We need a small remote-controlled survey boat that carries an acoustic Doppler current profiler back and forth across a river while the crew stays on the bank. Hydrology teams want flow data most in floods, when nobody should be out on the water. Plan on 60 boats a year. It has to lie flat in a van, so under 2 m long and 1 m wide. Two people carry it down the bank, so 30 kg ready to run, without the profiler. On flat ground it must stand by itself with nothing delicate touching.

The instrument is fixed: 4.5 kg, 206 mm across, reaching 202 mm below its end cap, with four M6 threads on a 94 mm square. Its transducers need clear water under the boat, and our currents mustn't turn its compass by more than 1 degree. With other instruments the payload can reach 30 kg in all. I want 4 hours at survey speed (1.5 to 2 m/s), 5 m/s flat out, and control with live data out to 1 km. Crews swap batteries on the bank without tools, and the batteries must go by ordinary air freight without dangerous-goods papers. One dead motor mustn't strand the boat. Anyone beside it must be able to stop it, and it must stop driving when it loses the signal. If it floods with the profiler aboard, it still floats. A damaged drive should come out without opening the hull to the water.

Aim for €7,000 in parts and labour, profiler not included. We're a small plastics and machining shop. There's about €15,000 for tooling in total, and two fitters build these alongside other work.

---

**What the river asks**

- Fully laden, the boat is about 65 kg (34.7 kg boat, 30 kg payload). That is 635 N on 0.47 m² of flat bottom, or 1.4 kPa when planing.
- Endurance: 4 h from a 720 Wh battery leaves 180 W for everything at survey speed.
- At 5 m/s I estimate 75 N of thrust from each of two drives.

**Where the instrument hangs, and what pushes the boat**

| Choice | Taken | Rejected, and why |
|---|---|---|
| Profiler | Wet well through the hull | Side bracket: 30 kg hung 450 + 103 = 553 mm off the centreline heels the boat with 163 N m |
| Propulsion | Two steerable electric pods | One propeller and rudder: a dead motor strands it. Two fixed propellers, one reversed: 2 × 75 × 0.185 = 28 N m of turning moment |
| Shells | Vacuum-formed ABS | Glass fibre: 120 hand lay-ups a year for hull and deck, too much labour for two fitters and €7,000 a boat. Rotomoulded polyethylene, 5 mm: 1.6 times the weight per area |
| Battery | Nickel-metal hydride, 10 kg | Lithium: about 5 kg, but needs dangerous-goods papers |

At 35° of helm the pods push sideways with 2 × 75 × sin 35° = 86 N, about 475 mm behind the centre of mass. That gives 41 N m while both still drive ahead.

**A hull that carries 30 kg in a hole**

The hull is 1,800 × 900 mm, broad at the stern where the drives sit. Below the chine it displaces about (0.47 + 0.84)/2 × 0.08 = 52 litres, less 4 in the flooded well. Full load therefore puts the hull roughly 100 mm deep in the water, with some 120 mm to the deck edge.

The well is a 250 mm pipe, 190 mm high. The profiler's lowest point ends up 9 mm below the bottom. A hose vents the well to the topside so that it floods by itself.

Formed sheet 2.8 mm thick is too limber alone. Two bearers are bonded in from beside the well aft, with four cross floors and a keelson behind it; I estimate about 3 mm of give at 1.4 kPa, still to be tested. Two skegs, 140 mm deep, carry the boat ashore. Foam blocks total 40 litres.

**Driving: pods in the water**

Each motor sits in an aluminium pod, which the river cools. There is no gearbox.

- Propeller: 90 mm diameter, 75 mm pitch. At 5,500 rpm it advances 6.9 m/s without slip, so 5 m/s allows 27 %.
- Torque needed: 75 N × 5 m/s = 375 W. At 0.6 efficiency that is 625 W, or 1.09 N m. The motor gives 1.1 N m continuously and 2.2 N m briefly, so there is almost no reserve at top speed.
- The tail bearing takes the 75 N thrust. Two lip seals sit just ahead of the propeller.
- A fin under the pod reaches 19 mm below the blade tips and meets the ground before they do.

**Steering without a leak path**

A hollow shaft turns in two acetal bushes inside a tube that runs from bottom to deck. A worn seal lets water into the tube, not the hull, and the drive drops out with the tube still in place.

Formed shells vary in thickness, so they must not set the bearing play. The 265 mm tube alone spaces the bushes, with 1 mm of end float. Its flange has a threaded boss and ring nut that clamp anything from 9 to 13 mm.

- Lower bush: 75 N × 317/249 = 95 N, under 0.2 MPa.
- Servo: 3 N m rated, 4.9 N m at stall, against an estimated 0.7 N m at full helm and speed. Horn and tiller are both 40 mm, so the ratio stays 1:1. At stall and 35° the rod carries 4.9/(0.04 × cos 35°) = 150 N.
- Hard stops stand 5° beyond full helm.

**Pieces, at 60 boats a year**

| Pieces | Material | Process | What it asks of the shape |
|---|---|---|---|
| Hull, deck, hatch | ABS | Vacuum-formed, routed | Drafted walls, generous radii, one tool each |
| Stern cover and frame, bearers, floors, keelson, doublers, well rings, profiler adapter | ABS | Routed from plate | Flat outlines, rounded inner corners |
| Well tube | ABS | Sawn pipe, drilled | A stock diameter |
| Skegs, trays | Aluminium 5052 | Laser-cut, bent | One thickness, straight bends |
| Backing plates | Aluminium 5052 | Laser-cut | Flat |
| Cooling plates | Aluminium 6061 | Laser-cut, drilled | Flat |
| Steering tube, flange, nut, shaft; pod, nose, tail cap, lead guard | Aluminium 6061 | Turned, some then milled | Round shapes; nose and tail cap have spigot and bore cut in one chucking |
| Steering head, lid and plate; tiller, strut, fin | Aluminium 6061 | Milled | Cut mainly from two opposite sides |
| Bushes, vent stack and cap | Acetal | Turned | Bar sizes |
| Propeller shaft | Stainless 316 | Turned, milled, ground | Stepped diameters |
| Gaskets, battery pad | EPDM, foam | Cut flat | Outline only |
| Control board | FR4 | Etched, assembled | Fits the bought box |

The tooling limit rules out injection and casting dies. Three forming tools carry the large shapes; bar and plate do the rest.

Motors, propellers, servos, controllers, bearings, seals, latches, handles, connectors and radios are bought.

**Current, heat and the compass**

Three 24 V, 10 Ah packs lie crosswise behind the well, each with a fuse and keyed plug. Each drive has its own 40 A fuse and controller. A controller loses 21 W at full power, so it sits on a plate that leads the heat through the steering flange into the river. At an estimated 1.8 K/W it runs 38 K above the water; cut-back starts at 75 °C.

The heavy minus leads are tied along the plus leads so that their fields largely cancel. I estimate 0.5° at the compass at 60 A.

Three phase leads and a sensor lead climb each hollow shaft to connectors in the steering head. From there a flexible loop to sockets in the stern cover takes up the swing, so no slip ring is needed. Control uses 2.4 GHz and data 900 MHz, with both whips on a raised plinth.

**Building it and getting back in**

1. Bond the framing into the hull, bolt on the skegs, bond in the well, clamp the flanges, screw in the cooling plates and trays, then bond in the keel and bow foam.
2. Fit out the loose deck with its side foam, then bond it on.
3. Drop in the steering tubes from above; fit plates and servos.
4. Fit and wire the electrics through the stern opening.
5. Build and pressure-test the pods on the bench, push them up through the bushes, then clamp heads and tillers.
6. Close the stern cover and load packs and profiler.

The hatch lifts off after four rubber latches. The stern cover has 16 screws and clears the steering gear at any helm.

**Against the brief**

| Target | Verdict |
|---|---|
| Under 2 m × 1 m | Met: 1,800 × 900 mm |
| Instrument fits | Met: 206 mm in a 244 mm bore, with four M6 holes on a 94 mm square |
| 30 kg without profiler | Missed: the estimates add up to 34.7 kg. Air-freightable cells cost about 5 kg of that. Before release the buyer must accept that the packs go down the bank separately, which leaves 34.7 − 10 = 24.7 kg for two people to carry, or 4.7 kg must come off the boat. Where from is still to be worked out: hull, deck and hatch weigh 10.5 kg together, but thinner sheet gives more under load |
| Stands on flat ground | Met: fins clear by 8 mm, blades by 27 mm. The centre of mass, about 1,185 mm from the bow, lies over the skegs' soles, which run from 987 to 1,500 mm. On rough ground a fin may touch |
| Clear water at transducers | To be tested: the lowest point is 9 mm below the bottom, but the slanted faces' outer edges lie 15 mm up inside the well, where air may gather under way |
| Compass within 1° | To be tested; estimate 0.5° |
| Payload 30 kg | To be tested afloat |
| 4 h at survey speed | To be tested; 720 Wh/180 W is exactly 4 h, with no reserve for cold or ageing. The 180 W is only an allowance; the draw at 1.5 to 2 m/s must be worked out before release. At 180 W cold or aged packs fall short, so each boat needs a spare set of three packs, to be swapped on the bank; it adds 10 kg of kit and its own price, which the buyer has yet to accept |
| 5 m/s | To be tested; 1.1 against 1.09 N m rests on an estimated thrust, so the drag must be known before the motor is settled |
| 1 km control and data | To be tested |
| Battery swap without tools | Met: latches, two straps, three plugs |
| Air freight | Met by the cell type, packed against short circuits |
| Home on one motor | To be tested. Drives are separate, but contactor and control board are shared |
| Stop by hand and on signal loss | A deck button cuts all drive power and the contactor opens on signal loss; to be tested |
| Floats when flooded | Met with the profiler: 40 litres of foam and 10 of ABS in hull, deck and hatch for 39.2 kg, before counting the buoyancy of the other parts. Most of the foam lies forward, so it floats stern low |
| Drive out, hull closed | Met: the tube stays sealed to bottom and deck. Ashore, the boat must be raised about 300 mm to let the shaft drop out |
| €7,000 | Not costed; parts and fitters' hours must be added up before release. Formed shells, bar and plate parts, and identical steering heads on both sides serve it |
| €15,000 for tooling | Not shown: the three forming tools are still to be priced |

The model still lacks the 4.7 kg weight saving and the spare packs.

design.py (build123d, millimetres) builds the pieces and their assembly, and ends with product, the parts list, where each made piece names the folder of its shop programs. Its other words: bodies: what moves as one, the first standing still; joins: how the copies of a body hold; joints: a tree, each at 0 in the pose drawn; after: joints that move first; holds_by: the pair that keeps a setting, or hand, or load; loose: taken away before the rest moves; loops: pins that close a linkage; cables: drawn only; order: each copy with the way it comes from, and how far; show: about six seconds of the product at work; yearly: how many are made in a year; spec: the ratings, loads, sizes and flows of such a product; drives: what moves each axis; tools: tool points with their payload. Part 1 of 4:

FILE: design.py
"""Radio-controlled survey boat, 1.8 m, with two steerable electric outdrives and a wet well for a current profiler.

y runs aft from the bow, x to port, z up from the soles of the skegs. Copies come port first.
A plan is (front y, half width of the straight front, arcs, aft y); each arc is (radius, heading at its end),
and the arc without a radius takes up the remaining length. A turned profile is a list of (diameter, place on the axis).
"""
from functools import cache
from math import asin, atan2, ceil, cos, degrees, hypot, pi, radians, sin, sqrt, tan

from build123d import *


SIDES = (1, -1)
ON = (Align.CENTER, Align.CENTER, Align.MIN)
UNDER = (Align.CENTER, Align.CENTER, Align.MAX)
CLEAR = {3: 3.4, 4: 4.5, 5: 5.5, 6: 6.6}  # ISO 273 clearance holes
PITCH = {3: 0.5, 4: 0.7, 5: 0.8, 6: 1, 8: 1.25}
COUNTERBORE = {3: 6.5, 4: 8, 6: 11}
WASHERS = {5: (5.3, 10, 1), 8: (8.4, 16, 1.6)}  # ISO 7089
WIDE_WASHER, BONDED_SEAL = (5.3, 15, 2), (5.7, 10, 1)  # M5; the first is DIN 7349
THREAD_DEPTH = {3: 8, 4: 8.5}  # of blind holes in aluminium
LEAD_IN = 0.5
RUBBER_T = 2  # flat gaskets, EPDM of 40 Shore A
RUBBER_FITTED = 0.8 * RUBBER_T

# Deck
LENGTH = 1800
DECK_Z, DECK_WALL = 360, 3
DECK_PLAN = (0, 0, [(20, 12), (395, 47), (650, 64), (790, 77), (2750, 90), (None, 98), (200, 180)], LENGTH)
SKIRT, SKIRT_DRAFT = 14, 5
SKIRT_R, SHOULDER_R = 9, 8  # three walls, so that the sheet drapes evenly
STEP_Y, STEP_H, STEP_RUN, STEP_R = 1304, 12, 10, 11
TIER_Z, TIER_DRAFT, TIER_R = 388, 18, 11
TIER_PLAN = (481, 173, [(143, 66), (580, 82), (2850, 90), (None, 94), (115, 180)], 1750)
PLINTH_Z, BLEND_R, FOOT_R = 412, 12, 6
PLINTH_PLAN = (597, 97, [(85, 85), (None, 90), (30, 180)], 900)
LID_DRAFT = 8
LID_PLAN = (755, 194, [(73, 70), (610, 84), (None, 96), (125, 180)], 1354)
SHOULDER_Z, SHOULDER_INSET = 464, 2
UPSTAND_Z, UPSTAND_INSET, UPSTAND_R, UPSTAND_FOOT_R, OPENING_INSET = 488, 23, 14, 8, 44
GASKET_T, GASKET_SQUEEZE, GASKET_INSETS = 4, 0.35, (6, 14)  # stays under the lip when the hatch is off centre

# Hatch
HATCH_WALL, LIP_W, LIP_R, LIP_Z = 2.4, 16, 3, SHOULDER_Z + GASKET_T * (1 - GASKET_SQUEEZE)
CROWN_Y, CROWN_Z, CROWN_R, HATCH_R = 1000, 551, 5000, 5
CHANNEL_HALF, CHANNEL_SLOPE = 64, 30
CHANNEL_FLOOR = [(740, 533), (968, 536), (978, 541), (1110, 541), (1380, 529)]

# Stern cover, over the electrics. The line of its screws is waisted round both steering axes, so it lifts straight off at any helm
COVER_HALF, COVER_ENDS, COVER_WAIST_R, COVER_T, COVER_LAND, COVER_SPANS = 123, (1385, 1721), 92, 4, 18, 3
COVER_GASKET_T, COVER_GASKET_FITTED, INSERT_HOLE, INSERT_DEPTH = 3, 2, 5, 6
COVER_TOP = TIER_Z + COVER_GASKET_FITTED + COVER_T

# Hull: three lines with the deck's headings, through the centres of its corner radii
HULL_WALL, CHINE_R, FLANGE_R, FLANGE_INSET = 2.8, 10, 5, 10  # the flange ends where the radius inside the deck's skirt begins, which centres the deck
BOTTOM_Z, CHINE_Z, SHEER_Z = 140, 220, DECK_Z - DECK_WALL
FLOOR_Z, FLANGE_Z = BOTTOM_Z + HULL_WALL, SHEER_Z - HULL_WALL
BOTTOM_PLAN = (330, 0, [(12, 12), (12, 47), (20, 64), (1450, 77), (None, 90), (200, 98), (36, 180)], 1708)
CHINE_PLAN = (135, 0, [(5, 12), (5, 47), (900, 64), (1480, 77), (2790, 90), (None, 98), (100, 180)], 1720)
SHEER_PLAN = (68, 0, [(20, 12), (290, 47), (590, 64), (750, 77), (2680, 90), (None, 98), (130, 180)], 1734)
HULL_LINES = [(BOTTOM_PLAN, BOTTOM_Z + CHINE_R), (CHINE_PLAN, CHINE_Z), (SHEER_PLAN, SHEER_Z)]
DRAIN_AT, DRAIN_D, DRAIN_T = (0, 1690), 20, 7  # in the bottom at the transom, flush with the floor
FLOAT_HOLE = 9  # lets an M5 or M6 screw pass where two formed shells differ

# Deck fittings
HANDLE_L, HANDLE_H, HANDLE_W, HANDLE_HOLES = 154, 40, 24, 132
HANDLES = [(383, 642, DECK_Z, -7.5), (403, 1418, DECK_Z + STEP_H, 2.5)]  # port side: x, y, z, turn
BACKING_T = 3
HANDLE_BACKING, EYE_BACKING, SOCKET_BACKING, VENT_BACKING_D = (HANDLE_L, 22), (54, 72), (194, 38, 15), 80
EYE_Y, EYE_HOLES, EYE_BASE_D, EYE_BASE_T, EYE_RING_R, EYE_BAR_D, EYE_SADDLE_R = 101, 32, 52, 3, 27, 8, 6
EYE_AXIS_H = EYE_BASE_T + EYE_BAR_D / 2
STOP_AT, STOP_HOLE, STOP_COLLAR_H, STOP_TRAVEL, STOP_DISH = (222, 560), 22.5, 11, 4, (15, 1.5)
ANTENNA_X, ANTENNA_Y, ANTENNA_HOLE, ANTENNA_L, ANTENNA_FOOT = 82, 668, 6.5, 160, 5
SOCKET_Y, POWER_SOCKET_X, POWER_SOCKET_HOLE, SENSOR_SOCKET_X, SENSOR_SOCKET_HOLE = 1572, 80, 20.5, 22, 16.5
POWER_PLUG_TOP, SENSOR_PLUG_TOP, SOCKET_TAIL, POWER_SOCKET_H = 98, 56, 22, 18
VENT_AT, VENT_THREAD, VENT_PITCH, VENT_BORE = (256, 1550), 20, 1.5, 12
VENT_TOP, VENT_SEAT, VENT_PORT_Z, VENT_PORT_D = 94, 83, 76, 6
VENT_FOOT = [(18, -14), (VENT_THREAD, -13), (VENT_THREAD, -3), (17.6, -3), (17.6, 0), (34, 0), (34, 3), (33, 3.5)]
VENT_NECK = [(18, VENT_TOP), (VENT_THREAD, VENT_TOP - 1), (VENT_THREAD, VENT_SEAT + 3), (17.6, VENT_SEAT + 3), (17.6, VENT_SEAT), (24, VENT_SEAT), (24, 3.5)]
CAP_OUTSIDE = [(33, -16), (34, -15.5), (38, 16), (35, 18)]
CAP_INSIDE = [(30, -16), (29, -15.5), (29, 0), (VENT_THREAD + 1, 0), (VENT_THREAD, 0.5), (VENT_THREAD, 12), (VENT_THREAD - VENT_PITCH, 12), (VENT_THREAD - VENT_PITCH, 15), (0, 15)]

# Latches: x, height of the pivot, the anchor's holes and ends from the pivot
FRONT_LATCH = (134, 512, (22, 9), (-9, 28))
AFT_LATCH = (165, 525, (-9, -22), (-28, 24))
ANCHOR_W, ANCHOR_T, PIVOT_H, PIVOT_D = 13, 10, 14, 4
STRAP_W, STRAP_T, STRAP_BEVEL, GRIP_W, GRIP_BEYOND = 29, 8, 1.5, 47, 28
KEEPER_Z, KEEPER_NECK_D, KEEPER_SEAT, KEEPER_H = 450, 11, 15, 24
KEEPER_FOOT, KEEPER_FOOT_T, KEEPER_FOOT_DROP = (24, 16, 5), 3, 3  # behind the strap, on the flat below the coaming's radius
LATCH_RECESS, LATCH_BACKING, LATCH_BACKING_T = 1.5, (22, 18), 5

# Well, framing of the bottom, skegs, flotation
WELL_Y, WELL_D, WELL_WALL, WELL_H = 950, 250, 3, 190
WELL_TOP, RING_BORE = FLOOR_Z + WELL_H, WELL_D + 0.4  # the cutter's offset is set to each lot of pipe
FOOT_D, RIM_D, RIM_T, RIM_PCD = 270, 296, 10, 280
RIM_GROOVE_D, ADAPTER_GROOVE_D, FACE_GROOVE_W, FACE_GROOVE_H, FACE_CORD = 260, 156, 4, 2.3, 3
PLATE_T = 8
ADAPTER_D, ADAPTER_EAR_R, ADAPTER_BORE, PROFILER_HOLES = 272, 11, 100, 94
DOWEL_D, DOWEL_L, DOWEL_TURNS = 5, 20, (30, 200)  # uneven, so that the profiler has one heading
LIFTER, LIFTER_SEAT = (21, 112, 37), 7
HOSE_BORE, HOSE_D, FITTING_D, FITTING_HOLE, FITTING_L, TAIL_L = 8, 12, 11.8, 12, 8, 18  # the well's vent
WELL_VENT_Z, WELL_VENT_TURN, OUTLET_Z, OUTLET_RIB = WELL_TOP - 24, -22, 320, (4, 0.2)
BEARER_X, BEARER_W, BEARER_ENDS = 158, 40, (920, 1602)
CROSS_FLOORS = {"First": (1093, 35, 202, 260), "Second": (1330, 35, 226, 278), "Third": (1445, 38, 233, 286), "Fourth": (1595, 38, 238, 282)}  # y, height, half width at knuckle and tip
CROSS_T, CROSS_TIP, KNUCKLE_R, LIMBER_W, LIMBER_R = 4, 4, 12, 10, 5
CROSS_HOLE, CROSS_HOLE_Z, CROSS_HOLE_PITCH, CROSS_HOLES = 16, 15, 40, 6
KEELSON_W, KEELSON_ENDS = 16, (CROSS_FLOORS["First"][0] + CROSS_T, CROSS_FLOORS["Second"][0] - CROSS_T)
DOUBLER_D = 80
SKEG_X, SKEG_T, SKEG_BEND, SKEG_FLANGE, SKEG_ENDS, SKEG_RAKE, SKEG_CORNERS = 185, 2.5, 3, 28, (900, 1515), 70, (30, 15)
SKEG_BREAK, SKEG_ROOT_Z = 0.4, BOTTOM_Z - SKEG_T - SKEG_BEND - 2  # the chamfer of the cut edges, which on the web runs out just under the bend
SKEG_BOLT_X, SKEG_BOLT_YS, SKEG_BACKING = 166, range(940, 1500, 110), (20, 30, 4)
KEEL_FOAM, BOW_FOAM, BOW_FOAM_Y = (110, 360, 80), (400, 360, 130), 620  # 40 litres with the side blocks
SIDE_FOAM, SIDE_FOAM_AT = (110, 600, 140), (270, 1190)

# Trays and electrics
TRAY_T, TRAY_BEND, TRAY_W, TRAY_SCREW_X, TRAY_Z = 1.5, 2, 310, 146, FLOOR_Z + PLATE_T
TRAY_TOP = TRAY_Z + TRAY_T
PACK, PACK_Y, PACK_PLAY, PACK_LEAD_X, PAD_T = (232, 66, 100), 1205, 0.5, 95, 3  # all three lie under the hatch and lift straight out
PACK_YS, PAN = [PACK_Y + k * PACK[1] for k in (-1, 0, 1)], (PACK[0] + 2 * (PACK_PLAY - TRAY_BEND), 3 * PACK[1])
PAN_LIP, PAN_GAP, PAN_EAR, PAN_WINDOW = 24, 5, 26, (96, 130)
PAN_LIPS = (TRAY_W - 2 * PAN_GAP, PAN[1] - 2 * (PAN_EAR + PAN_GAP))
PAN_SCREW_YS = [PACK_Y + way * (PAN[1] - PAN_EAR) / 2 for way in SIDES]
TIE_X, TIE_W, TIE_T, TIE_SLOT, TIE_SLOT_H = 70, 25, 1.2, (28, 4), 12  # the packs' straps
PANEL_H, PANEL_END, INLET_X, INLET_PITCH, INLET_CUTOUT, INLET_HOLES = 90, 158, 141, 46, (24, 13), 32
SHELF_ENDS, SHELF_TONGUE, SHELF_LIP, SHELF_LIP_W, SHELF_SCREW_YS = (1392, 1582), (116, 1676), 14, 280, (1410, 1570)
SHELF_WINDOW, SHELF_NOTCH = (72, 180, 12), (58, 130, 10)
STANDOFF_L, STANDOFF_STUD, STANDOFF_DEPTH = 30, 6, 10  # the equipment tray lies on the two aft cross floors
SHELF_Z = TRAY_Z + STANDOFF_L
SHELF_TOP = SHELF_Z + TRAY_T
COMBINER_AT, BUS_AT, FUSE_AT, CONTACTOR_AT = (0, 1424), (-108, 1470), (96, 1513), (98, 1434)
ESC_X, ESC_Y, LUG_T = 87, 1660, 4
UNIT_HOLES = {"combiner": [(-57, 0), (57, 0)], "bus": [(0, -63), (0, 63)], "fuse": [(0, -35), (0, 35)], "contactor": [(0, -28), (0, 28)],
              "esc": [(0, -44), (0, 44)], "box": [(x, y) for x in (-44, 44) for y in (-92, 92)]}
BOX, BOX_Y, BOX_WALL, BOX_LID_H, BOX_POSTS = (120, 170, 64), 1570, 3, 10, (106, 156)
GLAND_H, SIDE_GLAND_YS, FRONT_GLAND_XS = 48, (-12, 12, 36, 60), (-30, 0, 30)
BOARD, BOARD_T, BOARD_R, BOARD_HOLE, BOARD_Y, BOARD_HOLES, BOARD_H = (96, 100), 1.6, 3, 3.2, 21, (44, (-46, 3, 46)), 9
RECEIVER_AT, MODEM_AT, PROBE_AT = (30, -58), (-20, -58), (-34, 1690)
RECEIVER, MODEM, PROBE = (26, 40, 14), (50, 40, 14), (30, 16, 14)
UNIT_SIZES = {"combiner": (100, 44, 20), "bus": (22, 112, 14), "fuse": (56, 56, 20), "contactor": (46, 42, 50), "esc": (44, 74, 28)}
STUD_D, STUD_H = 12, 9
STUDS = {"combiner": [(36, -10), (0, -10), (-36, -10), (36, 10), (0, 10)], "bus": [(0, y) for y in range(-45, 46, 18)],
         "fuse": [(12, -17), (18, 17), (0, 17), (-18, -17), (-18, 17)], "contactor": [(-12, 0), (12, 0)], "esc": []}
CLIP_X, CLIP_YS, CLIP_Z, CLIP_REACH = SIDE_FOAM_AT[0] - SIDE_FOAM[0] / 2, (960, 1160, 1360), 346, 5

DRIVE_X, DRIVE_Y, POD_Z, STEER = 185, 1660, 72, 35
TUBE_D, TUBE_BORE, TUBE_END_D, TUBE_HOLE = 28, 23, 27, 34
MOUNT_D, MOUNT_T, MOUNT_PCD = 58, 7, 36
BOSS_D, BOSS_PITCH, BOSS_L, BOSS_HOLE = 45, 1.5, 19.5, 46  # the ring nut clamps anything from 9 to 13 of bottom, doubler, glue and sealant
MOUNT_Z, MOUNT_H, BOSS_RELIEF = BOTTOM_Z - MOUNT_T, MOUNT_T + BOSS_L, (42.6, MOUNT_T + 6, 3)  # root, start, width
RING_NUT_D, RING_NUT_T, SPANNER_PCD, SPANNER_HOLE = 60, 6, 53, 3
COOLER_T, COOLER_R, COOLER_BORE, COOLER_PAD = 5, 29, 29, (48, 104)
BASE_T, BASE_W, BASE_ENDS = 6, 56, (-176, 42)
BASE_SCREWS = [(x, y) for x in (-21, 21) for y in (16, -168)]
BASE_TOP, TUBE_PROUD, END_FLOAT = TIER_Z + BASE_T, (1, 3), 1  # the tube stands proud of flange and plate, so it alone spaces the bushes
TUBE_Z, TUBE_TOP, SPIGOT_L = MOUNT_Z - TUBE_PROUD[0], BASE_TOP + TUBE_PROUD[1], MOUNT_H + TUBE_PROUD[0]
TUBE_L = TUBE_TOP - TUBE_Z
BUSH_D, BUSH_L, COLLAR_D, COLLAR_T, STOCK_BORE = 24, 22, 33, 6, 20
BUSH_PRESS = 0.1
BUSH_BORE = STOCK_BORE + BUSH_PRESS  # closes to STOCK_BORE as the bush is pressed in
STOCK_D, STOCK_WAY, STOCK_FLAT, STOCK_FLAT_L, STOCK_NOTCH = 19.85, 15, 9.4, 8, 9  # the hard coat adds 0.04 to its diameter
RING_GROOVE_D, RING_GROOVE_W = 22.4, 2  # O-ring 20 x 1.5
TUBE_END = [(TUBE_END_D - 0.6, 0), (TUBE_END_D - 0.05, 0.5), (TUBE_END_D - 0.05, SPIGOT_L), (TUBE_D, SPIGOT_L)]
TUBE_SEAT = [(BUSH_D + 0.6, 0), (BUSH_D, 0.8), (BUSH_D, BUSH_L + 1), (TUBE_BORE, BUSH_L + 1)]
MOUNT_OUTSIDE = [(MOUNT_D - 5, 0), (MOUNT_D, 4), (MOUNT_D, MOUNT_T), (BOSS_D, MOUNT_T), (BOSS_D, MOUNT_H - 1), (BOSS_D - 2, MOUNT_H)]
MOUNT_INSIDE = [(TUBE_END_D + 0.6, 0), (TUBE_END_D, 0.3), (TUBE_END_D, MOUNT_H - 0.3), (TUBE_END_D + 0.6, MOUNT_H)]
RING_NUT_OUTSIDE = [(RING_NUT_D - 2 * LEAD_IN, 0), (RING_NUT_D, LEAD_IN), (RING_NUT_D, RING_NUT_T - LEAD_IN), (RING_NUT_D - 2 * LEAD_IN, RING_NUT_T)]
RING_NUT_INSIDE = [(BOSS_D + 2 * LEAD_IN, 0), (BOSS_D, LEAD_IN), (BOSS_D, RING_NUT_T - LEAD_IN), (BOSS_D + 2 * LEAD_IN, RING_NUT_T)]
BUSH_OUTSIDE = [(BUSH_D - 0.6, -BUSH_L), (BUSH_D + BUSH_PRESS, 1 - BUSH_L), (BUSH_D + BUSH_PRESS, 0), (COLLAR_D, 0), (COLLAR_D, COLLAR_T)]
HEAD_Z, HEAD_R, HEAD_H, HEAD_SOCKET, HEAD_GROOVE_H, BOOT_OFFSET = TUBE_TOP + COLLAR_T, 19, 34, 17, 12.5, 60
CHAMBER_R, CHAMBER_H, WIRE_WAY, SLACK_X, SLACK_FLOOR = 12, 15, 16, 28, 3
WIRE_D, WIRE_PITCH, WIRE_BEND, WIRE_SLOPE, WIRE_SEAL_D, WIRE_SEAL_L = 3, 6.2, 9.5, 20, 14.7, 12  # the motor's four leads, two by two
WIRE_SEAL_LIP_R, WIRE_SEAL_LIP_DEPTHS = 0.8, (3, 8)
BULLET_D, BULLET_PIN, BULLET_SOCKET_L, BULLET_L = 6, (4, 8), 17, 26
HALL_SOCKET, HALL_PLUG, HALL_L = (11, 5, 9), (9.3, 3.2, 4), 10
CONNECTOR_YS = (-4, 4, -8, 6)  # side by side in two layers, clear of each other and of the head
LID_T, BOOT_THREAD, BOOT_PITCH, BOOT_STUB, BOOT_H, LOOP_D = 5, 20, 1.5, 8, 61, 14
LID_SCREWS = [(x, y) for x in (2, 51) for y in (-15.5, 15.5)]
TILLER_L, TILLER_W, TILLER_T, TILLER_H, TILLER_YOKE = 40, 12, 10, 10.5, 8
CLAMP_X, CLAMP_H, CLAMP_SCREW_Y, NOTCH_L = 8, 11, 14, TILLER_T + 0.2
CLAMP_Z = TILLER_H - TILLER_T / 2
SET_SCREW, SET_SCREW_L = 4, 6
POST_D, POST_H, POST_R = 12, 15, 36  # the tiller's hard stops, 5 degrees past full helm
POST_TURN = radians(STEER + 5) + asin((TILLER_W + POST_D) / 2 / POST_R)
POSTS = [(-POST_R * cos(POST_TURN), way * POST_R * sin(POST_TURN)) for way in SIDES]
SERVO, SERVO_Y, OUTPUT_Y, SERVO_TOP, SERVO_FLANGE = (32, 66, 56), -115, -100, 7, (42, 88, 3)
SERVO_PLAY, SERVO_GAP = 0.3, 2.5  # in the plate, in the deck
SERVO_SCREWS = [(x, SERVO_Y + y) for x in (-9, 9) for y in (-38, 38)]
HORN_T, BALL_D, BALL_H, BALL_TOP, ROD_END_L, ROD_L = 5, 9, 7, 10.5, 24, 70
LID_Z, SERVO_Z = HEAD_Z + HEAD_H + RUBBER_FITTED, BASE_TOP + RUBBER_FITTED
HORN_Z, ROD_Z = HEAD_Z + TILLER_H - HORN_T, HEAD_Z + TILLER_H + BALL_H

# Pod, about the point where the steering axis meets the propeller shaft
POD_D, POD_FRONT, POD_BACK, POD_FLAT, POD_FLAT_FRONT, POD_SOCKET = 58, -94, 52, 25, -19, 18
STATOR_D, STATOR_BORE, STACK, STACK_BACK, ROTOR_D, ROTOR_SEAT = 46, 26, 50, -27, 25.2, 12
BEARING_D, BEARING_BORE, BEARING_W, NOSE_BEARING_Y, TAIL_BEARING_Y = 26, 10, 8, -93, 37  # 6000
SEAL_D, SEAL_W, SEAL_BACK, TAIL_PILOT, TAIL_END = 19, 7, 91, 30, 96
TAPER_Y, TAIL_D, HUB_D = 14, 49, 27  # the pod closes at 7 and then 14.5 degrees, so the flow reaches the blades unbroken
NOSE_PCD, NOSE_SEAT, TAIL_PCD, TAIL_SEAT = 52, -103, 39, 61
NOSE_R, NOSE_TIP_R, NOSE_LAND = 40, 18, 3
NOSE_GROOVE, TAIL_GROOVE, GROOVE_W = (42.8, -90.6), (26.8, 47.4), 2.6  # root, front edge; O-rings 42 x 2 and 26 x 2
POD_OUTSIDE = [(POD_D - 1, POD_FRONT), (POD_D, POD_FRONT + 0.5), (POD_D, TAPER_Y), (TAIL_D, POD_BACK)]
POD_MOTOR_BORE = [(STATOR_D + 1, POD_FRONT), (STATOR_D, POD_FRONT + 1.5), (STATOR_D, STACK_BACK), (42, STACK_BACK), (42, -13), (30, -13)]
POD_PASSAGE_D, POD_PASSAGE_Y = 22, 10
POD_WIRE_BORE = [(30, POD_PASSAGE_Y), (POD_PASSAGE_D, POD_PASSAGE_Y)]
POD_TAIL_BORE = [(TAIL_PILOT + 1, POD_BACK), (TAIL_PILOT, POD_BACK - 1.5), (TAIL_PILOT, TAIL_BEARING_Y + BEARING_W), (BEARING_D + 0.6, TAIL_BEARING_Y + BEARING_W),
                 (BEARING_D, TAIL_BEARING_Y + BEARING_W - 0.3), (BEARING_D, TAIL_BEARING_Y), (POD_PASSAGE_D, TAIL_BEARING_Y)]
GUARD_D, GUARD_BORE, GUARD_ENDS, GUARD_COLLAR = 20, 17, (-18.5, 22), (26, 2)
GUARD_SLEEVE = [(GUARD_D - 2 * LEAD_IN, GUARD_ENDS[0]), (GUARD_D, GUARD_ENDS[0] + LEAD_IN), *[(d, POD_PASSAGE_Y - GUARD_COLLAR[1]) for d in (GUARD_D, GUARD_COLLAR[0])]]
GUARD_SPIGOT = [(POD_PASSAGE_D - 1, GUARD_ENDS[1]), (POD_PASSAGE_D - 0.05, GUARD_ENDS[1] - 0.8), (POD_PASSAGE_D - 0.05, POD_PASSAGE_Y), (GUARD_COLLAR[0], POD_PASSAGE_Y)]
NOSE_BACK = NOSE_BEARING_Y + BEARING_W
NOSE_SPIGOT = [(STATOR_D - 1, NOSE_BACK), (STATOR_D - 0.04, NOSE_BACK - 0.8), (STATOR_D - 0.04, POD_FRONT), (POD_D - 1, POD_FRONT), (POD_D, POD_FRONT - 0.5), (POD_D, POD_FRONT - NOSE_LAND)]
NOSE_BORE = [(BEARING_D + 1, NOSE_BACK), (BEARING_D, NOSE_BACK - 0.5), (BEARING_D, NOSE_BEARING_Y - 1), (22, NOSE_BEARING_Y - 1), (22, -122), (0, -122)]
TAIL_FRONT = TAIL_BEARING_Y + BEARING_W + 0.1
TAIL_SPIGOT = [(TAIL_PILOT - 1, TAIL_FRONT), (TAIL_PILOT - 0.04, TAIL_FRONT + 0.8), (TAIL_PILOT - 0.04, POD_BACK), (TAIL_D - 0.6, POD_BACK), (TAIL_D, POD_BACK + 0.3), (TAIL_D, POD_BACK + 1.5)]
TAIL_CONE = [(HUB_D, TAIL_END), TAIL_SPIGOT[-1]]
SEAL_MOUTH = SEAL_BACK - 2 * SEAL_W - 3
TAIL_BORE = [(22, TAIL_FRONT), (22, SEAL_MOUTH), (SEAL_D + 1, SEAL_MOUTH), (SEAL_D, SEAL_MOUTH + 1.5), (SEAL_D, SEAL_BACK), (11, SEAL_BACK)]
THRUST_Y, PROP_HUB, PROP_D, PROP_PITCH, PROP_SEAT, PIN_Y, PIN_D = 97, 28, 90, 75, 8, 102, 3
PROP_Y = THRUST_Y + WASHERS[PROP_SEAT][2]
SHAFT_D, SHAFT_END, THREAD_START, CLIP_GROOVE = 14, 139, 124, (9.6, 1.1)  # DIN 471
JOURNAL_D, TRACK_D = BEARING_BORE + 0.006, BEARING_BORE - 0.04  # k5 under the bearings, h11 under the seals
SHAFT_FRONT = [(BEARING_BORE - 1, NOSE_BEARING_Y), (JOURNAL_D, NOSE_BEARING_Y + 0.5), (JOURNAL_D, NOSE_BACK), (ROTOR_SEAT - 0.6, NOSE_BACK),
               (ROTOR_SEAT - 0.04, NOSE_BACK + 0.3), (ROTOR_SEAT - 0.04, STACK_BACK + 1), (SHAFT_D, STACK_BACK + 1)]
SHAFT_BACK = [(6.4, SHAFT_END), (PROP_SEAT, SHAFT_END - 0.8), (PROP_SEAT, THRUST_Y), (BEARING_BORE - 0.6, THRUST_Y), (TRACK_D, THRUST_Y - 1),
              (TRACK_D, TAIL_BEARING_Y + BEARING_W + 1), (JOURNAL_D, TAIL_BEARING_Y + BEARING_W), (JOURNAL_D, TAIL_BEARING_Y), (SHAFT_D, TAIL_BEARING_Y)]
THREAD_RELIEF = (6.4, 2.5)
KEY, KEY_Y, KEY_DEPTH, KEY_PLAY = (4, 20, 4), -52, 2.5, 0.4  # DIN 6885 A
STRUT_H = TUBE_Z - COLLAR_T - END_FLOAT - POD_Z - POD_FLAT
STRUT_R, STRUT_NOSE_Y, STRUT_TAIL, STRUT_SCREW_YS, STRUT_SEAT, STRUT_SET_H = 14, -3, (3, 46), (18, 30), 13, 14
FIN_T, FIN_FOOT, FIN_FOOT_ENDS, FIN_FLAT_FRONT = 4, (10, 8), (10, 50), 8
FIN_DEPTH, FIN_ROOT, FIN_TOE, FIN_BACK, FIN_RISE = 64, 37, 66, 93, (56, 9.5)
STOCK_Z = POD_Z + POD_SOCKET
STOCK_L = HEAD_Z + HEAD_SOCKET - STOCK_Z
STOCK_FLAT_Z, STOCK_NOTCH_Z = POD_FLAT - POD_SOCKET + STRUT_SET_H, STOCK_L - HEAD_SOCKET + CLAMP_Z


# ---------------------------------------------------------------- outlines

def plan_arcs(plan, inset=0):
    """The port half of a plan, bow to stern: (centre, radius, first heading, last heading) of each arc."""
    front, x, arcs, aft = plan
    headings = [0] + [heading for _, heading in arcs]
    runs = [cos(radians(a)) - cos(radians(b)) for a, b in zip(headings, headings[1:])]
    spare = aft - front - sum(r * run for (r, _), run in zip(arcs, runs) if r)
    y, found = front, []
    for (r, last), first, run in zip(arcs, headings, runs):
        r = r or spare / run
        centre = (x - r * sin(radians(first)), y + r * cos(radians(first)))
        found.append((centre, r - inset, first, last))
        x, y = centre[0] + r * sin(radians(last)), y + r * run
    return found


def outline(plan, z=0, inset=0):
    """A plan as a face at height z, drawn inward by inset."""
    arcs = plan_arcs(plan, inset)
    spot = lambda side, centre, r, heading: Vector(side * (centre[0] + r * sin(radians(heading))), centre[1] - r * cos(radians(heading)), z)
    turns = [[spot(1, c, r, h) for h in (a, (a + b) / 2, b)] for c, r, a, b in arcs]
    turns += [[spot(-1, c, r, h) for h in (b, (a + b) / 2, a)] for c, r, a, b in reversed(arcs)]
    edges = []
    for turn, following in zip(turns, turns[1:] + turns[:1]):
        edges.append(Edge.make_three_point_arc(*turn))
        if (turn[2] - following[0]).length > 0.001:
            edges.append(Edge.make_line(turn[2], following[0]))
    return Face(Wire(edges))


def drafted(plan, z0, z1, draft, level, inset=0, wall=0):
    """A prism from z0 to z1 that narrows upward. At height level its side lies inset inside the plan, and one wall further."""
    inward = lambda z: inset + wall / cos(radians(draft)) + (z - level) * tan(radians(draft))
    return Solid.make_loft([outline(plan, z, inward(z)).outer_wire() for z in (z0, z1)], ruled=True)


def level_edges(shape, z):
    return [e for e in shape.edges() if all(abs((e @ t).Z - z) < 0.001 for t in (0, 0.5, 1))]


def creases(shape):
    """Edges at which two faces meet at an angle."""
    normals = {}
    for face in shape.faces():
        for edge in face.edges():
            normals.setdefault(edge, []).append(face.normal_at(edge @ 0.5))
    return [edge for edge, ways in normals.items() if len(ways) == 2 and ways[0].get_angle(ways[1]) > 2]


def above(edges, z):
    return [e for e in edges if min((e @ t).Z for t in (0, 0.5, 1)) > z]


def rounded_tier(plan, z0, z1, draft, level, radius, inset=0, wall=0):
    block = drafted(plan, z0, z1 - wall, draft, level, inset, wall)
    return block.fillet(radius - wall, level_edges(block, z1 - wall))


# ---------------------------------------------------------------- formed shells

@cache
def deck_body(wall=0, foot=DECK_Z - SKIRT):
    """The deck as a solid: its outside, or with wall its inside, which is the forming tool."""
    lean = degrees(atan2(STEP_RUN, STEP_H))
    step_y = STEP_Y + wall * tan(radians(45 - lean / 2))
    with BuildPart() as main:
        add(drafted(DECK_PLAN, foot, DECK_Z + STEP_H - wall, SKIRT_DRAFT, DECK_Z - SKIRT, wall=wall))
        with BuildSketch(Plane.YZ):
            Polygon((-50, DECK_Z - wall), (step_y, DECK_Z - wall), (step_y + 2 * STEP_RUN, DECK_Z + 2 * STEP_H - wall), (-50, DECK_Z + 2 * STEP_H), align=None)
        extrude(amount=500, both=True, mode=Mode.SUBTRACT)
        step_foot, step_top = main.edges().filter_by(Axis.X).filter_by_position(Axis.Y, step_y - 1, step_y + STEP_RUN + 1).sort_by(Axis.Z)
        fillet(step_foot, STEP_R + wall)
        fillet(main.edges().filter_by(Axis.X).sort_by_distance(step_top @ 0.5)[0], STEP_R - wall)
        fillet(above(creases(main.part), foot + 1), SKIRT_R - wall)
    with BuildPart() as house:
        base = TIER_Z - 10
        add(rounded_tier(LID_PLAN, base, SHOULDER_Z, LID_DRAFT, SHOULDER_Z, SHOULDER_R, SHOULDER_INSET, wall))
        add(rounded_tier(PLINTH_PLAN, base, PLINTH_Z, TIER_DRAFT, TIER_Z, TIER_R, wall=wall))
        fillet([e for e in creases(house.part) if (e @ 0.5).Z > base + 1], BLEND_R + wall)
        add(rounded_tier(LID_PLAN, SHOULDER_Z - 10, UPSTAND_Z, LID_DRAFT, SHOULDER_Z, UPSTAND_R, UPSTAND_INSET, wall))
        fillet(above(creases(house.part), base + 1), UPSTAND_FOOT_R + wall)
    with BuildPart() as deck:
        add(main.part)
        for tier in (rounded_tier(TIER_PLAN, DECK_Z - 8, TIER_Z, TIER_DRAFT, DECK_Z, TIER_R, wall=wall), house.part):
            add(tier)
            fillet(above(creases(deck.part), foot + 1), FOOT_R + wall)
    return deck.part


def hull_rib(span, share, wall, top=SHEER_Z):
    """The hull's side at one heading: bilge radius, bottom panel, chine radius, and the topside up to top."""
    spots = []
    for plan, z in HULL_LINES:
        centre, r, first, last = plan_arcs(plan)[span]
        heading = radians(first + share * (last - first))
        out = Vector(sin(heading), -cos(heading), 0)
        spots.append(Vector(*centre, z) + out * r)
    keel, chine, sheer = spots
    up, r = Vector(0, 0, 1), CHINE_R - wall
    panel, topside = [(out * (b - a).Z - up * (b - a).dot(out)).normalized() for a, b in ((keel, chine), (chine, sheer))]
    turn = lambda centre, a, b: Edge.make_three_point_arc(*[centre + way * r for way in (a, (a + b).normalized(), b)])
    foot = chine + topside * r
    return [turn(keel, -up, panel), Edge.make_line(keel + panel * r, chine + panel * r), turn(chine, panel, topside),
            Edge.make_line(foot, foot + (sheer - chine) * ((top - foot.Z) / (sheer - chine).Z))]


def stepped_side(depth, top):
    """A slab up to top, seen from the side as (y, z), whose underside follows the side decks and their step at depth."""
    lean = degrees(atan2(STEP_RUN, STEP_H))
    y, z = STEP_Y + depth * tan(radians(45 - lean / 2)), DECK_Z - depth
    with BuildSketch() as side:
        Polygon((-40, z), (y, z), (y + STEP_RUN, z + STEP_H), (LENGTH + 40, z + STEP_H), (LENGTH + 40, top), (-40, top), align=None)
        for corner, radius in (((y, z), STEP_R + depth), ((y + STEP_RUN, z + STEP_H), STEP_R - depth)):
            fillet(side.vertices().sort_by_distance(corner)[0], radius)
    return side.sketch


def stepped_slab(depth, inset, top):
    with BuildPart() as slab:
        extrude(Plane.YZ * stepped_side(depth, top + 5), amount=500, both=True)
        extrude(outline(DECK_PLAN, DECK_Z - SKIRT, inset), amount=top - DECK_Z + SKIRT, dir=(0, 0, 1), mode=Mode.INTERSECT)
    return slab.part


@cache
def hull_body(wall=0, inset=FLANGE_INSET, top=DECK_Z + STEP_H + 5):
    """The hull as a solid under a slab: its outside, or with wall its inside, which is the forming tool. The flange steps up with the deck."""
    spans, high = range(len(DECK_PLAN[2])), top - 2
    side = [face for span in spans for face in Shell.make_loft([Wire(hull_rib(span, k / 8, wall, high)) for k in range(9)]).faces()]
    last = Wire(hull_rib(spans[-1], 1, wall, high))
    transom = list(Shell.make_loft([last, last.mirror(Plane.YZ)], ruled=True).faces())
    skin = side + [face.mirror(Plane.YZ) for face in side] + transom
    ends = [Face(Wire.combine([e for face in skin for e in level_edges(face, z)], 0.001)[0]) for z in (BOTTOM_Z + wall, high)]
    body = Solid(Shell(skin + ends)) + stepped_slab(DECK_WALL + HULL_WALL - wall, inset, top)
    inboard = lambda point: point.Z > FLANGE_Z - 1 and outline(DECK_PLAN, point.Z, inset).outer_wire().distance_to(point) > 15
    return body.fillet(FLANGE_R + wall, [e for e in creases(body) if inboard(e @ 0.5)])


@cache
def hatch_body(wall=0, inset=0, foot=LIP_Z - 5):
    """The hatch as a solid on a slab: its outside, or with wall its inside, which is the forming tool."""
    half = lambda z: CHANNEL_HALF + (z - CHANNEL_FLOOR[0][1]) / tan(radians(CHANNEL_SLOPE)) + wall / sin(radians(CHANNEL_SLOPE))
    clear = CROWN_Z + 14
    with BuildPart() as channel:
        for y, z in CHANNEL_FLOOR:
            with BuildSketch(Plane.XZ.offset(-y)) as section:
                Polygon((-half(z - wall), z - wall), (half(z - wall), z - wall), (half(clear), clear), (-half(clear), clear), align=None)
                fillet(section.vertices().group_by(Axis.Y)[0], 6 + wall)
        loft(ruled=True)
    with BuildPart() as lid:
        with Locations((0, (LID_PLAN[0] + LID_PLAN[3]) / 2, foot)):
            Box(700, LID_PLAN[3] - LID_PLAN[0], 120, align=ON)
        with Locations(Location((0, CROWN_Y, CROWN_Z - CROWN_R), (0, 90, 0))):
            Sphere(CROWN_R - wall, mode=Mode.INTERSECT)
        add(channel.part, mode=Mode.SUBTRACT)
        fillet([e for e in creases(lid.part) if CHANNEL_HALF < abs((e @ 0.5).X) < 150 and (e @ 0.5).Z > CROWN_Z - 31 and abs((e @ 0).Y - (e @ 1).Y) > 5], 10 - wall)
        add(drafted(LID_PLAN, foot + 1, CROWN_Z + 5, LID_DRAFT, LIP_Z, LIP_W, wall), mode=Mode.INTERSECT)
        fillet(above(creases(lid.part), LIP_Z + 10), HATCH_R - wall)
        extrude(outline(LID_PLAN, foot, inset), amount=LIP_Z + HATCH_WALL - wall - foot, dir=(0, 0, 1))
        fillet(lid.faces().filter_by(Plane.XY).sort_by(Axis.Z)[1].inner_wires()[0].edges(), LIP_R + wall)
    return lid.part


# ---------------------------------------------------------------- places

def ring_of(diameter, count, start=0):
    return [(diameter / 2 * cos(radians(start + 360 * k / count)), diameter / 2 * sin(radians(start + 360 * k / count))) for k in range(count)]


def at_drives(spots):
    return [(side * DRIVE_X + x, DRIVE_Y + y) for side in SIDES for x, y in spots]


def lid_wall(aft, x, z, inset, level):
    """A place on the front or aft wall of hatch or coaming: z points out of the wall, y up along it."""
    way, lean = 1 if aft else -1, radians(LID_DRAFT)
    y = LID_PLAN[3 * aft] - way * (inset + (z - level) * tan(lean))
    return Location(Plane((x, y, z), x_dir=(-way, 0, 0), z_dir=(0, way * cos(lean), sin(lean))))


LATCHES = [(aft, side * latch[0], latch) for aft, latch in enumerate((FRONT_LATCH, AFT_LATCH)) for side in SIDES]
ANCHOR_PLACES = [lid_wall(aft, x, latch[1], LIP_W, LIP_Z) for aft, x, latch in LATCHES]
ANCHOR_HOLES = [place * Pos(0, y) for place, (_, _, latch) in zip(ANCHOR_PLACES, LATCHES) for y in latch[2]]
LATCH_HOLES = FRONT_LATCH[2][0] - FRONT_LATCH[2][1]
KEEPER_PLACES = [lid_wall(aft, x, KEEPER_Z, SHOULDER_INSET, SHOULDER_Z) for aft, x, _ in LATCHES]
STRAP_RUNS = [(anchor.inverse() * keeper * Pos(0, 0, KEEPER_SEAT - PIVOT_H)).position for anchor, keeper in zip(ANCHOR_PLACES, KEEPER_PLACES)]
STRAP_PLACES = [place * Pos(0, 0, PIVOT_H) * Rot(-degrees(atan2(run.Z, -run.Y)), 0, 0) for place, run in zip(ANCHOR_PLACES, STRAP_RUNS)]
HANDLE_PLACES = [Location((side * x, y, z), (0, 0, side * turn)) for x, y, z, turn in HANDLES for side in SIDES]
HANDLE_BOLTS = [tuple((place * Pos(0, way * HANDLE_HOLES / 2)).position)[:2] for place in HANDLE_PLACES for way in SIDES]
EYE_BOLTS = [(0, EYE_Y + way * EYE_HOLES / 2) for way in SIDES]
SKEG_BOLTS = [(side * SKEG_BOLT_X, y) for side in SIDES for y in SKEG_BOLT_YS]
MOUNT_BOLTS, SPANNER_HOLES = ring_of(MOUNT_PCD, 4, 45), ring_of(SPANNER_PCD, 4)
RIM_BOLTS, RIM_DOWELS = ring_of(RIM_PCD, 6), [ring_of(RIM_PCD, 1, turn)[0] for turn in DOWEL_TURNS]
PROFILER_BOLTS = [(x * PROFILER_HOLES / 2, y * PROFILER_HOLES / 2) for x in SIDES for y in SIDES]
COVER_KNEE_Y = DRIVE_Y - sqrt(COVER_WAIST_R ** 2 - (DRIVE_X - COVER_HALF) ** 2)
COVER_EAR_X = DRIVE_X - sqrt(COVER_WAIST_R ** 2 - (COVER_ENDS[1] - DRIVE_Y) ** 2)
COVER_SIDE = [(COVER_HALF, COVER_ENDS[0] + k * (COVER_KNEE_Y - COVER_ENDS[0]) / COVER_SPANS) for k in range(COVER_SPANS + 1)]
COVER_BOLTS = [(side * x, y) for side in SIDES for x, y in ((COVER_HALF / COVER_SPANS, COVER_ENDS[0]), *COVER_SIDE, (DRIVE_X - COVER_WAIST_R, DRIVE_Y),
                                                            (COVER_EAR_X, COVER_ENDS[1]), (COVER_EAR_X / COVER_SPANS, COVER_ENDS[1]))]
CLAMP_BOLTS = [Location((0, side * CLAMP_SCREW_Y, CLAMP_Z), (0, -90, 0)) for side in SIDES]
NOSE_BOLTS, TAIL_BOLTS = ring_of(NOSE_PCD, 3, 30), ring_of(TAIL_PCD, 3, 30)
FIN_BOLTS = [Location((0, y, -POD_FLAT), (0, 180, 0)) for y in STRUT_SCREW_YS]
PAN_BOLTS, SHELF_BOLTS = [[(side * TRAY_SCREW_X, y) for y in ys for side in SIDES] for ys in (PAN_SCREW_YS, SHELF_SCREW_YS)]
TRAY_BOLTS = PAN_BOLTS + SHELF_BOLTS
UNITS = {"combiner": COMBINER_AT, "bus": BUS_AT, "fuse": FUSE_AT, "contactor": CONTACTOR_AT, "box": (0, BOX_Y)}
UNIT_BOLTS = [(x + u, y + v) for unit, (x, y) in UNITS.items() for u, v in UNIT_HOLES[unit]]
ESC_BOLTS = [(side * ESC_X + u, ESC_Y + v) for side in SIDES for u, v in UNIT_HOLES["esc"]]
COOLER_BOLTS = [(x - DRIVE_X, y - DRIVE_Y) for x, y in ESC_BOLTS if x > 0]
DECK_HOLES = {CLEAR[4]: COVER_BOLTS, CLEAR[5]: EYE_BOLTS, CLEAR[6]: HANDLE_BOLTS, FLOAT_HOLE: at_drives(BASE_SCREWS), ANTENNA_HOLE: [(side * ANTENNA_X, ANTENNA_Y) for side in SIDES],
              POWER_SOCKET_HOLE: [VENT_AT], STOP_HOLE: [STOP_AT], TUBE_HOLE: at_drives([(0, 0)])}
BOTTOM_HOLES = {CLEAR[5]: SKEG_BOLTS, DRAIN_D: [DRAIN_AT], BOSS_HOLE: at_drives([(0, 0)]), WELL_D - 2 * WELL_WALL: [(0, WELL_Y)]}
# The two ends of the well's vent, with z pointing away from the hose
WELL_VENT_PLACE = Pos(0, 0, WELL_VENT_Z - FLOOR_Z) * Rot(0, 0, WELL_VENT_TURN) * Location((sqrt((WELL_D / 2 - WELL_WALL) ** 2 - (FITTING_D / 2 + 3) ** 2), 0, 0), (0, -90, 0))
TOPSIDE, NEXT_TOPSIDE = [hull_rib(OUTLET_RIB[0], OUTLET_RIB[1] + step, 0, OUTLET_Z)[-1] for step in (0, 0.001)]
OUTLET_PLACE = Location(Plane(TOPSIDE @ 1, z_dir=(NEXT_TOPSIDE @ 1 - TOPSIDE @ 1).cross(TOPSIDE % 1)))
HOSE_ENDS = [Pos(0, WELL_Y, FLOOR_Z) * WELL_VENT_PLACE, OUTLET_PLACE]


# ---------------------------------------------------------------- features

def turned(profile, axis=Axis.Z):
    """A solid of revolution from (diameter, place) points."""
    corners = [(d / 2, s, 0) if axis == Axis.Y else (d / 2, 0, s) for d, s in profile]
    return Solid.revolve(Face(Wire.make_polygon(corners)), 360, axis)


def groove(root, start, width, outside=100):
    return [(root, start), (outside, start), (outside, start + width), (root, start + width)]


def tapped(d):
    """A blind tapped hole down from z = 0; the core hole goes three pitches deeper."""
    depth = THREAD_DEPTH[d]
    core, bottom = d - PITCH[d], -depth - 3 * PITCH[d]
    return turned([(0, 0), (d, 0), (d, -depth), (core, -depth), (core, bottom), (0, bottom - 0.3 * core)])


def bent_lip(length, height, thickness, radius):
    """A flange along x that leaves a sheet's edge (y = 0, underside at z = 0) toward +y and bends up to height."""
    with BuildPart() as lip:
        with BuildSketch(Plane.YZ):
            with Locations((0, radius + thickness)):
                Circle(radius + thickness)
                Circle(radius, mode=Mode.SUBTRACT)
                Rectangle(radius + thickness, radius + thickness, align=(Align.MIN, Align.MAX), mode=Mode.INTERSECT)
            with Locations((radius, radius + thickness)):
                Rectangle(thickness, height - radius - thickness, align=(Align.MIN, Align.MIN))
        extrude(amount=length / 2, both=True)
    return lip.part


def plate(sketch, thickness):
    with BuildPart() as piece:
        extrude(sketch, amount=thickness, dir=(0, 0, 1))
    return piece.part


# ---------------------------------------------------------------- hull, deck and hatch

def make_hull():
    with BuildPart() as hull:
        add(hull_body())
        add(hull_body(HULL_WALL, -5, DECK_Z + STEP_H + 10), mode=Mode.SUBTRACT)
        with BuildSketch(Plane.XY.offset(BOTTOM_Z - 1)):
            for d, spots in BOTTOM_HOLES.items():
                with Locations(*spots):
                    Circle(d / 2)
        extrude(amount=HULL_WALL + 2, mode=Mode.SUBTRACT)
        with Locations(*[(x, y, FLANGE_Z - 1) for x, y in HANDLE_BOLTS]):
            Cylinder(FLOAT_HOLE / 2, STEP_H + HULL_WALL + 2, align=ON, mode=Mode.SUBTRACT)
        with Locations(OUTLET_PLACE):
            Hole(FITTING_HOLE / 2, HULL_WALL + 1)
    return hull.part


def servo_window(play):
    with BuildSketch() as window:
        with Locations((0, SERVO_Y)):
            RectangleRounded(SERVO[0] + 2 * play, SERVO[1] + 2 * play, 4)
    return window.sketch


def cover_line(inset=0):
    """What the stern cover's screws enclose, drawn inward by inset."""
    with BuildSketch() as line:
        with Locations((0, COVER_ENDS[0] + inset)):
            Rectangle(2 * (COVER_HALF - inset), COVER_ENDS[1] - COVER_ENDS[0] - 2 * inset, align=(Align.CENTER, Align.MIN))
        with Locations(*[Location((side * DRIVE_X, DRIVE_Y), 90 - 90 * side) for side in SIDES]):
            Circle(COVER_WAIST_R + inset, mode=Mode.SUBTRACT)
    return line.sketch


def stern_opening():
    with BuildSketch() as opening:
        add(cover_line(COVER_LAND / 2))
        fillet(opening.vertices(), 8)
    return opening.sketch


def make_deck():
    with BuildPart() as deck:
        add(deck_body())
        add(deck_body(DECK_WALL, DECK_Z - SKIRT - 10), mode=Mode.SUBTRACT)
        with BuildSketch(Plane.XY.offset(DECK_Z - SKIRT)):
            add(outline(LID_PLAN, 0, OPENING_INSET))
            add(stern_opening())
            for d, spots in DECK_HOLES.items():
                with Locations(*spots):
                    Circle(d / 2)
            with Locations(*at_drives([(0, 0)])):
                add(servo_window(SERVO_GAP))
        extrude(amount=UPSTAND_Z, mode=Mode.SUBTRACT)
        with Locations(*KEEPER_PLACES):
            Hole(CLEAR[4] / 2, DECK_WALL + 1)
    return deck.part


def make_hatch():
    with BuildPart() as hatch:
        add(hatch_body())
        add(hatch_body(HATCH_WALL, -5, LIP_Z - 10), mode=Mode.SUBTRACT)
        with Locations(*ANCHOR_HOLES):
            Hole(CLEAR[4] / 2, HATCH_WALL + 0.5)
    return hatch.part


def hatch_gasket_plan():
    with BuildSketch() as plan:
        add(outline(LID_PLAN, 0, GASKET_INSETS[0]))
        add(outline(LID_PLAN, 0, GASKET_INSETS[1]), mode=Mode.SUBTRACT)
    return plan.sketch


def make_hatch_gasket():
    return plate(hatch_gasket_plan(), GASKET_T)

def cover_plan(opening, hole=0):
    with BuildSketch() as plan:
        add(cover_line())
        offset(amount=COVER_LAND / 2)
        add(opening, mode=Mode.SUBTRACT)
        if hole:
            with Locations(*COVER_BOLTS):
                Circle(hole / 2, mode=Mode.SUBTRACT)
    return plan.sketch


def socket_holes():
    with BuildSketch() as holes:
        for x, d in ((POWER_SOCKET_X, POWER_SOCKET_HOLE), (SENSOR_SOCKET_X, SENSOR_SOCKET_HOLE)):
            with GridLocations(2 * x, 0, 2, 1):
                Circle(d / 2)
    return holes.sketch


def stern_cover_plan():
    return cover_plan(Pos(0, SOCKET_Y) * socket_holes(), CLEAR[4])


def make_stern_cover():
    """Carries the drives' sockets, and keeps 4 clear of all that steers. A straight driver reaches the screws of switchgear, controllers and box through its opening."""
    return plate(stern_cover_plan(), COVER_T)


def cover_gasket_plan():
    return cover_plan(stern_opening(), CLEAR[4])


def make_cover_gasket():
    return plate(cover_gasket_plan(), COVER_GASKET_T)


def make_cover_frame():
    """Bonded under the deck, it stiffens the opening; the holes for its M4 inserts are blind."""
    with BuildPart() as frame:
        extrude(cover_plan(stern_opening()), amount=PLATE_T)
        with Locations(*[(x, y, PLATE_T) for x, y in COVER_BOLTS]):
            Hole(INSERT_HOLE / 2, INSERT_DEPTH)
    return frame.part


def stern_doubler_plan():
    with BuildSketch() as plan:
        Circle(DOUBLER_D / 2)
        Circle(BOSS_HOLE / 2, mode=Mode.SUBTRACT)
    return plan.sketch


def make_stern_doubler():
    return plate(stern_doubler_plan(), PLATE_T)


def bearer_plan():
    """Port bearer; turned over it is the starboard one."""
    with BuildSketch() as plan:
        with Locations((0, BEARER_ENDS[0])):
            RectangleRounded(BEARER_W, BEARER_ENDS[1] - BEARER_ENDS[0], 6, align=(Align.CENTER, Align.MIN))
        with Locations(*[(SKEG_BOLT_X - BEARER_X, y) for y in SKEG_BOLT_YS]):
            Circle(CLEAR[5] / 2, mode=Mode.SUBTRACT)
        with Locations(*[(x - BEARER_X, y) for x, y in TRAY_BOLTS if x > 0]):
            Circle(INSERT_HOLE / 2, mode=Mode.SUBTRACT)
    return plan.sketch


def make_bearer():
    return plate(bearer_plan(), PLATE_T)


def cross_floor_plan(name):
    """Seen from the stern, on the inside of the bottom. It bridges both bearers, with a limber for the bilge water on each side of them."""
    _, height, knuckle, tip = CROSS_FLOORS[name]
    with BuildSketch() as plan:
        side = [(knuckle, 0), (tip, height - CROSS_TIP), (tip, height)]
        Polygon(*side, *[(-x, z) for x, z in side[::-1]], align=None)
        fillet(plan.vertices().group_by(Axis.Y)[0], KNUCKLE_R)
        with GridLocations(2 * BEARER_X, 0, 2, 1):
            RectangleRounded(BEARER_W + 2 * LIMBER_W, 2 * PLATE_T, LIMBER_R, mode=Mode.SUBTRACT)
        with Locations((0, CROSS_HOLE_Z)), GridLocations(CROSS_HOLE_PITCH, 0, CROSS_HOLES, 1):
            Circle(CROSS_HOLE / 2, mode=Mode.SUBTRACT)
    return plan.sketch


def make_first_cross_floor():
    """The four floors tie bearers and skeg roots to both bilges. With the keelson they hold the bottom to about 3 mm and 5 MPa when the boat planes."""
    return plate(cross_floor_plan("First"), CROSS_T)


def make_second_cross_floor():
    return plate(cross_floor_plan("Second"), CROSS_T)


def make_third_cross_floor():
    return plate(cross_floor_plan("Third"), CROSS_T)


def make_fourth_cross_floor():
    return plate(cross_floor_plan("Fourth"), CROSS_T)


def keelson_plan():
    with BuildSketch() as plan:
        with Locations((0, KEELSON_ENDS[0])):
            RectangleRounded(KEELSON_W, KEELSON_ENDS[1] - KEELSON_ENDS[0], 2, align=(Align.CENTER, Align.MIN))
    return plan.sketch


def make_keelson():
    """Halves the bay under the battery tray, where no cross floor has room."""
    return plate(keelson_plan(), PLATE_T)


def skeg_web(top):
    """The web seen from the side, as (y, z), up to top."""
    (front, back), knee = SKEG_ENDS, BOTTOM_Z - 18
    with BuildSketch() as web:
        Polygon((front, top), (front, knee), (front + SKEG_RAKE, 0), (back, 0), (back, top), align=None)
        for y, radius in zip((front + SKEG_RAKE, back), SKEG_CORNERS):
            fillet(web.vertices().sort_by_distance((y, 0))[0], radius)
    return web.sketch


def make_port_skeg():
    """The web stands on x = 0, the flange points inboard."""
    front, back = SKEG_ENDS
    reach = SKEG_BEND + SKEG_T
    with BuildPart() as skeg:
        with BuildSketch(Plane.YZ.offset(-SKEG_T / 2)):
            add(skeg_web(SKEG_ROOT_Z))
        extrude(amount=SKEG_T)
        chamfer([e for side in skeg.faces().filter_by(Plane.YZ) for e in side.edges() if (e @ 0.5).Z < SKEG_ROOT_Z - 1], SKEG_BREAK)
        with Locations(Location(Plane((SKEG_T / 2 - reach, (front + back) / 2, BOTTOM_Z), x_dir=(0, 1, 0), z_dir=(0, 0, -1)))):
            add(bent_lip(back - front, BOTTOM_Z - SKEG_ROOT_Z, SKEG_T, SKEG_BEND))
            Box(back - front, SKEG_FLANGE, SKEG_T, align=(Align.CENTER, Align.MAX, Align.MIN))
        chamfer(skeg.faces().sort_by(Axis.X)[0].edges(), SKEG_BREAK)
        with Locations(*[(SKEG_BOLT_X - SKEG_X, y, BOTTOM_Z) for y in SKEG_BOLT_YS]):
            Hole(CLEAR[5] / 2, SKEG_T + 1)
    return skeg.part


def make_starboard_skeg():
    with BuildPart() as skeg:
        add(mirror(make_port_skeg(), Plane.YZ, mode=Mode.PRIVATE))
    return skeg.part


def backing_plan(length, width, holes, d):
    with BuildSketch() as plan:
        RectangleRounded(width, length, min(width / 3, 15))
        with GridLocations(0, holes, 1, 2):
            Circle(d / 2, mode=Mode.SUBTRACT)
    return plan.sketch


BACKINGS = {"handle": (*HANDLE_BACKING, HANDLE_HOLES, CLEAR[6]), "bow": (*EYE_BACKING, EYE_HOLES, CLEAR[5]), "latch": (*LATCH_BACKING, LATCH_HOLES, 4)}


def make_handle_backing_plate():
    return plate(backing_plan(*BACKINGS["handle"]), BACKING_T)


def make_bow_backing_plate():
    return plate(backing_plan(*BACKINGS["bow"]), BACKING_T)


def make_latch_backing_plate():
    """Serves anchors and keepers alike; a keeper takes the upper hole."""
    return plate(backing_plan(*BACKINGS["latch"]), LATCH_BACKING_T)


def skeg_backing_plan():
    with BuildSketch() as plan:
        RectangleRounded(*SKEG_BACKING)
        Circle(CLEAR[5] / 2, mode=Mode.SUBTRACT)
    return plan.sketch


def make_skeg_backing_plate():
    """Spreads a bolt's 2.5 kN over the bearer at 4.5 MPa, half of what ABS keeps for good."""
    return plate(skeg_backing_plan(), BACKING_T)


def socket_backing_plan():
    with BuildSketch() as plan:
        RectangleRounded(*SOCKET_BACKING)
        add(socket_holes(), mode=Mode.SUBTRACT)
    return plan.sketch


def make_socket_backing_plate():
    return plate(socket_backing_plan(), BACKING_T)


def vent_backing_plan():
    with BuildSketch() as plan:
        Circle(VENT_BACKING_D / 2)
        Circle(POWER_SOCKET_HOLE / 2, mode=Mode.SUBTRACT)
    return plan.sketch


def make_vent_backing_plate():
    return plate(vent_backing_plan(), BACKING_T)


def make_vent_stack():
    with BuildPart() as stack:
        add(turned([(VENT_BORE, VENT_FOOT[0][1]), *VENT_FOOT, *VENT_NECK[::-1], (VENT_BORE, VENT_TOP)]))
        with Locations((0, 0, VENT_PORT_Z)):
            Cylinder(VENT_PORT_D / 2, 30, rotation=(0, 90, 0), mode=Mode.SUBTRACT)
    return stack.part


def make_vent_cap():
    """Its skirt hangs over the stack's ports and keeps spray out."""
    with BuildPart() as cap:
        add(turned([*CAP_OUTSIDE, (0, CAP_OUTSIDE[-1][1]), *CAP_INSIDE[::-1]]))
    return cap.part


# ---------------------------------------------------------------- well and trays

def make_well_tube():
    """Its vent stays open to the outside, so air that the hull takes in under way leaves again and the transducers stay wet."""
    with BuildPart() as tube:
        Cylinder(WELL_D / 2, WELL_H, align=ON)
        Hole(WELL_D / 2 - WELL_WALL)
        with Locations(WELL_VENT_PLACE):
            Hole(FITTING_HOLE / 2, WELL_WALL + 1)
    return tube.part


def ring_plan(outside):
    with BuildSketch() as plan:
        Circle(outside / 2)
        Circle(RING_BORE / 2, mode=Mode.SUBTRACT)
    return plan.sketch


def well_rim_plan():
    with BuildSketch() as plan:
        add(ring_plan(RIM_D))
        for spots, d in ((RIM_BOLTS, 6), (RIM_DOWELS, DOWEL_D - 0.05)):  # 6: M5 inserts
            with Locations(*spots):
                Circle(d / 2, mode=Mode.SUBTRACT)
    return plan.sketch


def face_groove(d, top):
    return turned(groove(d - FACE_GROOVE_W, top - FACE_GROOVE_H, FACE_GROOVE_H, d + FACE_GROOVE_W))


def make_well_foot():
    return plate(ring_plan(FOOT_D), PLATE_T)


def make_well_rim():
    with BuildPart() as rim:
        extrude(well_rim_plan(), amount=RIM_T)
        add(face_groove(RIM_GROOVE_D, RIM_T), mode=Mode.SUBTRACT)
    return rim.part


def profiler_adapter_plan():
    with BuildSketch() as plan:
        Circle(ADAPTER_D / 2)
        with Locations(*RIM_BOLTS, *RIM_DOWELS):
            Circle(ADAPTER_EAR_R)
        fillet([v for v in plan.vertices() if hypot(v.X, v.Y) < ADAPTER_D / 2 + 0.01], 10)
        Circle(ADAPTER_BORE / 2, mode=Mode.SUBTRACT)
        for spots, d in ((RIM_BOLTS + RIM_DOWELS, CLEAR[5]), (PROFILER_BOLTS, CLEAR[6])):
            with Locations(*spots):
                Circle(d / 2, mode=Mode.SUBTRACT)
    return plan.sketch
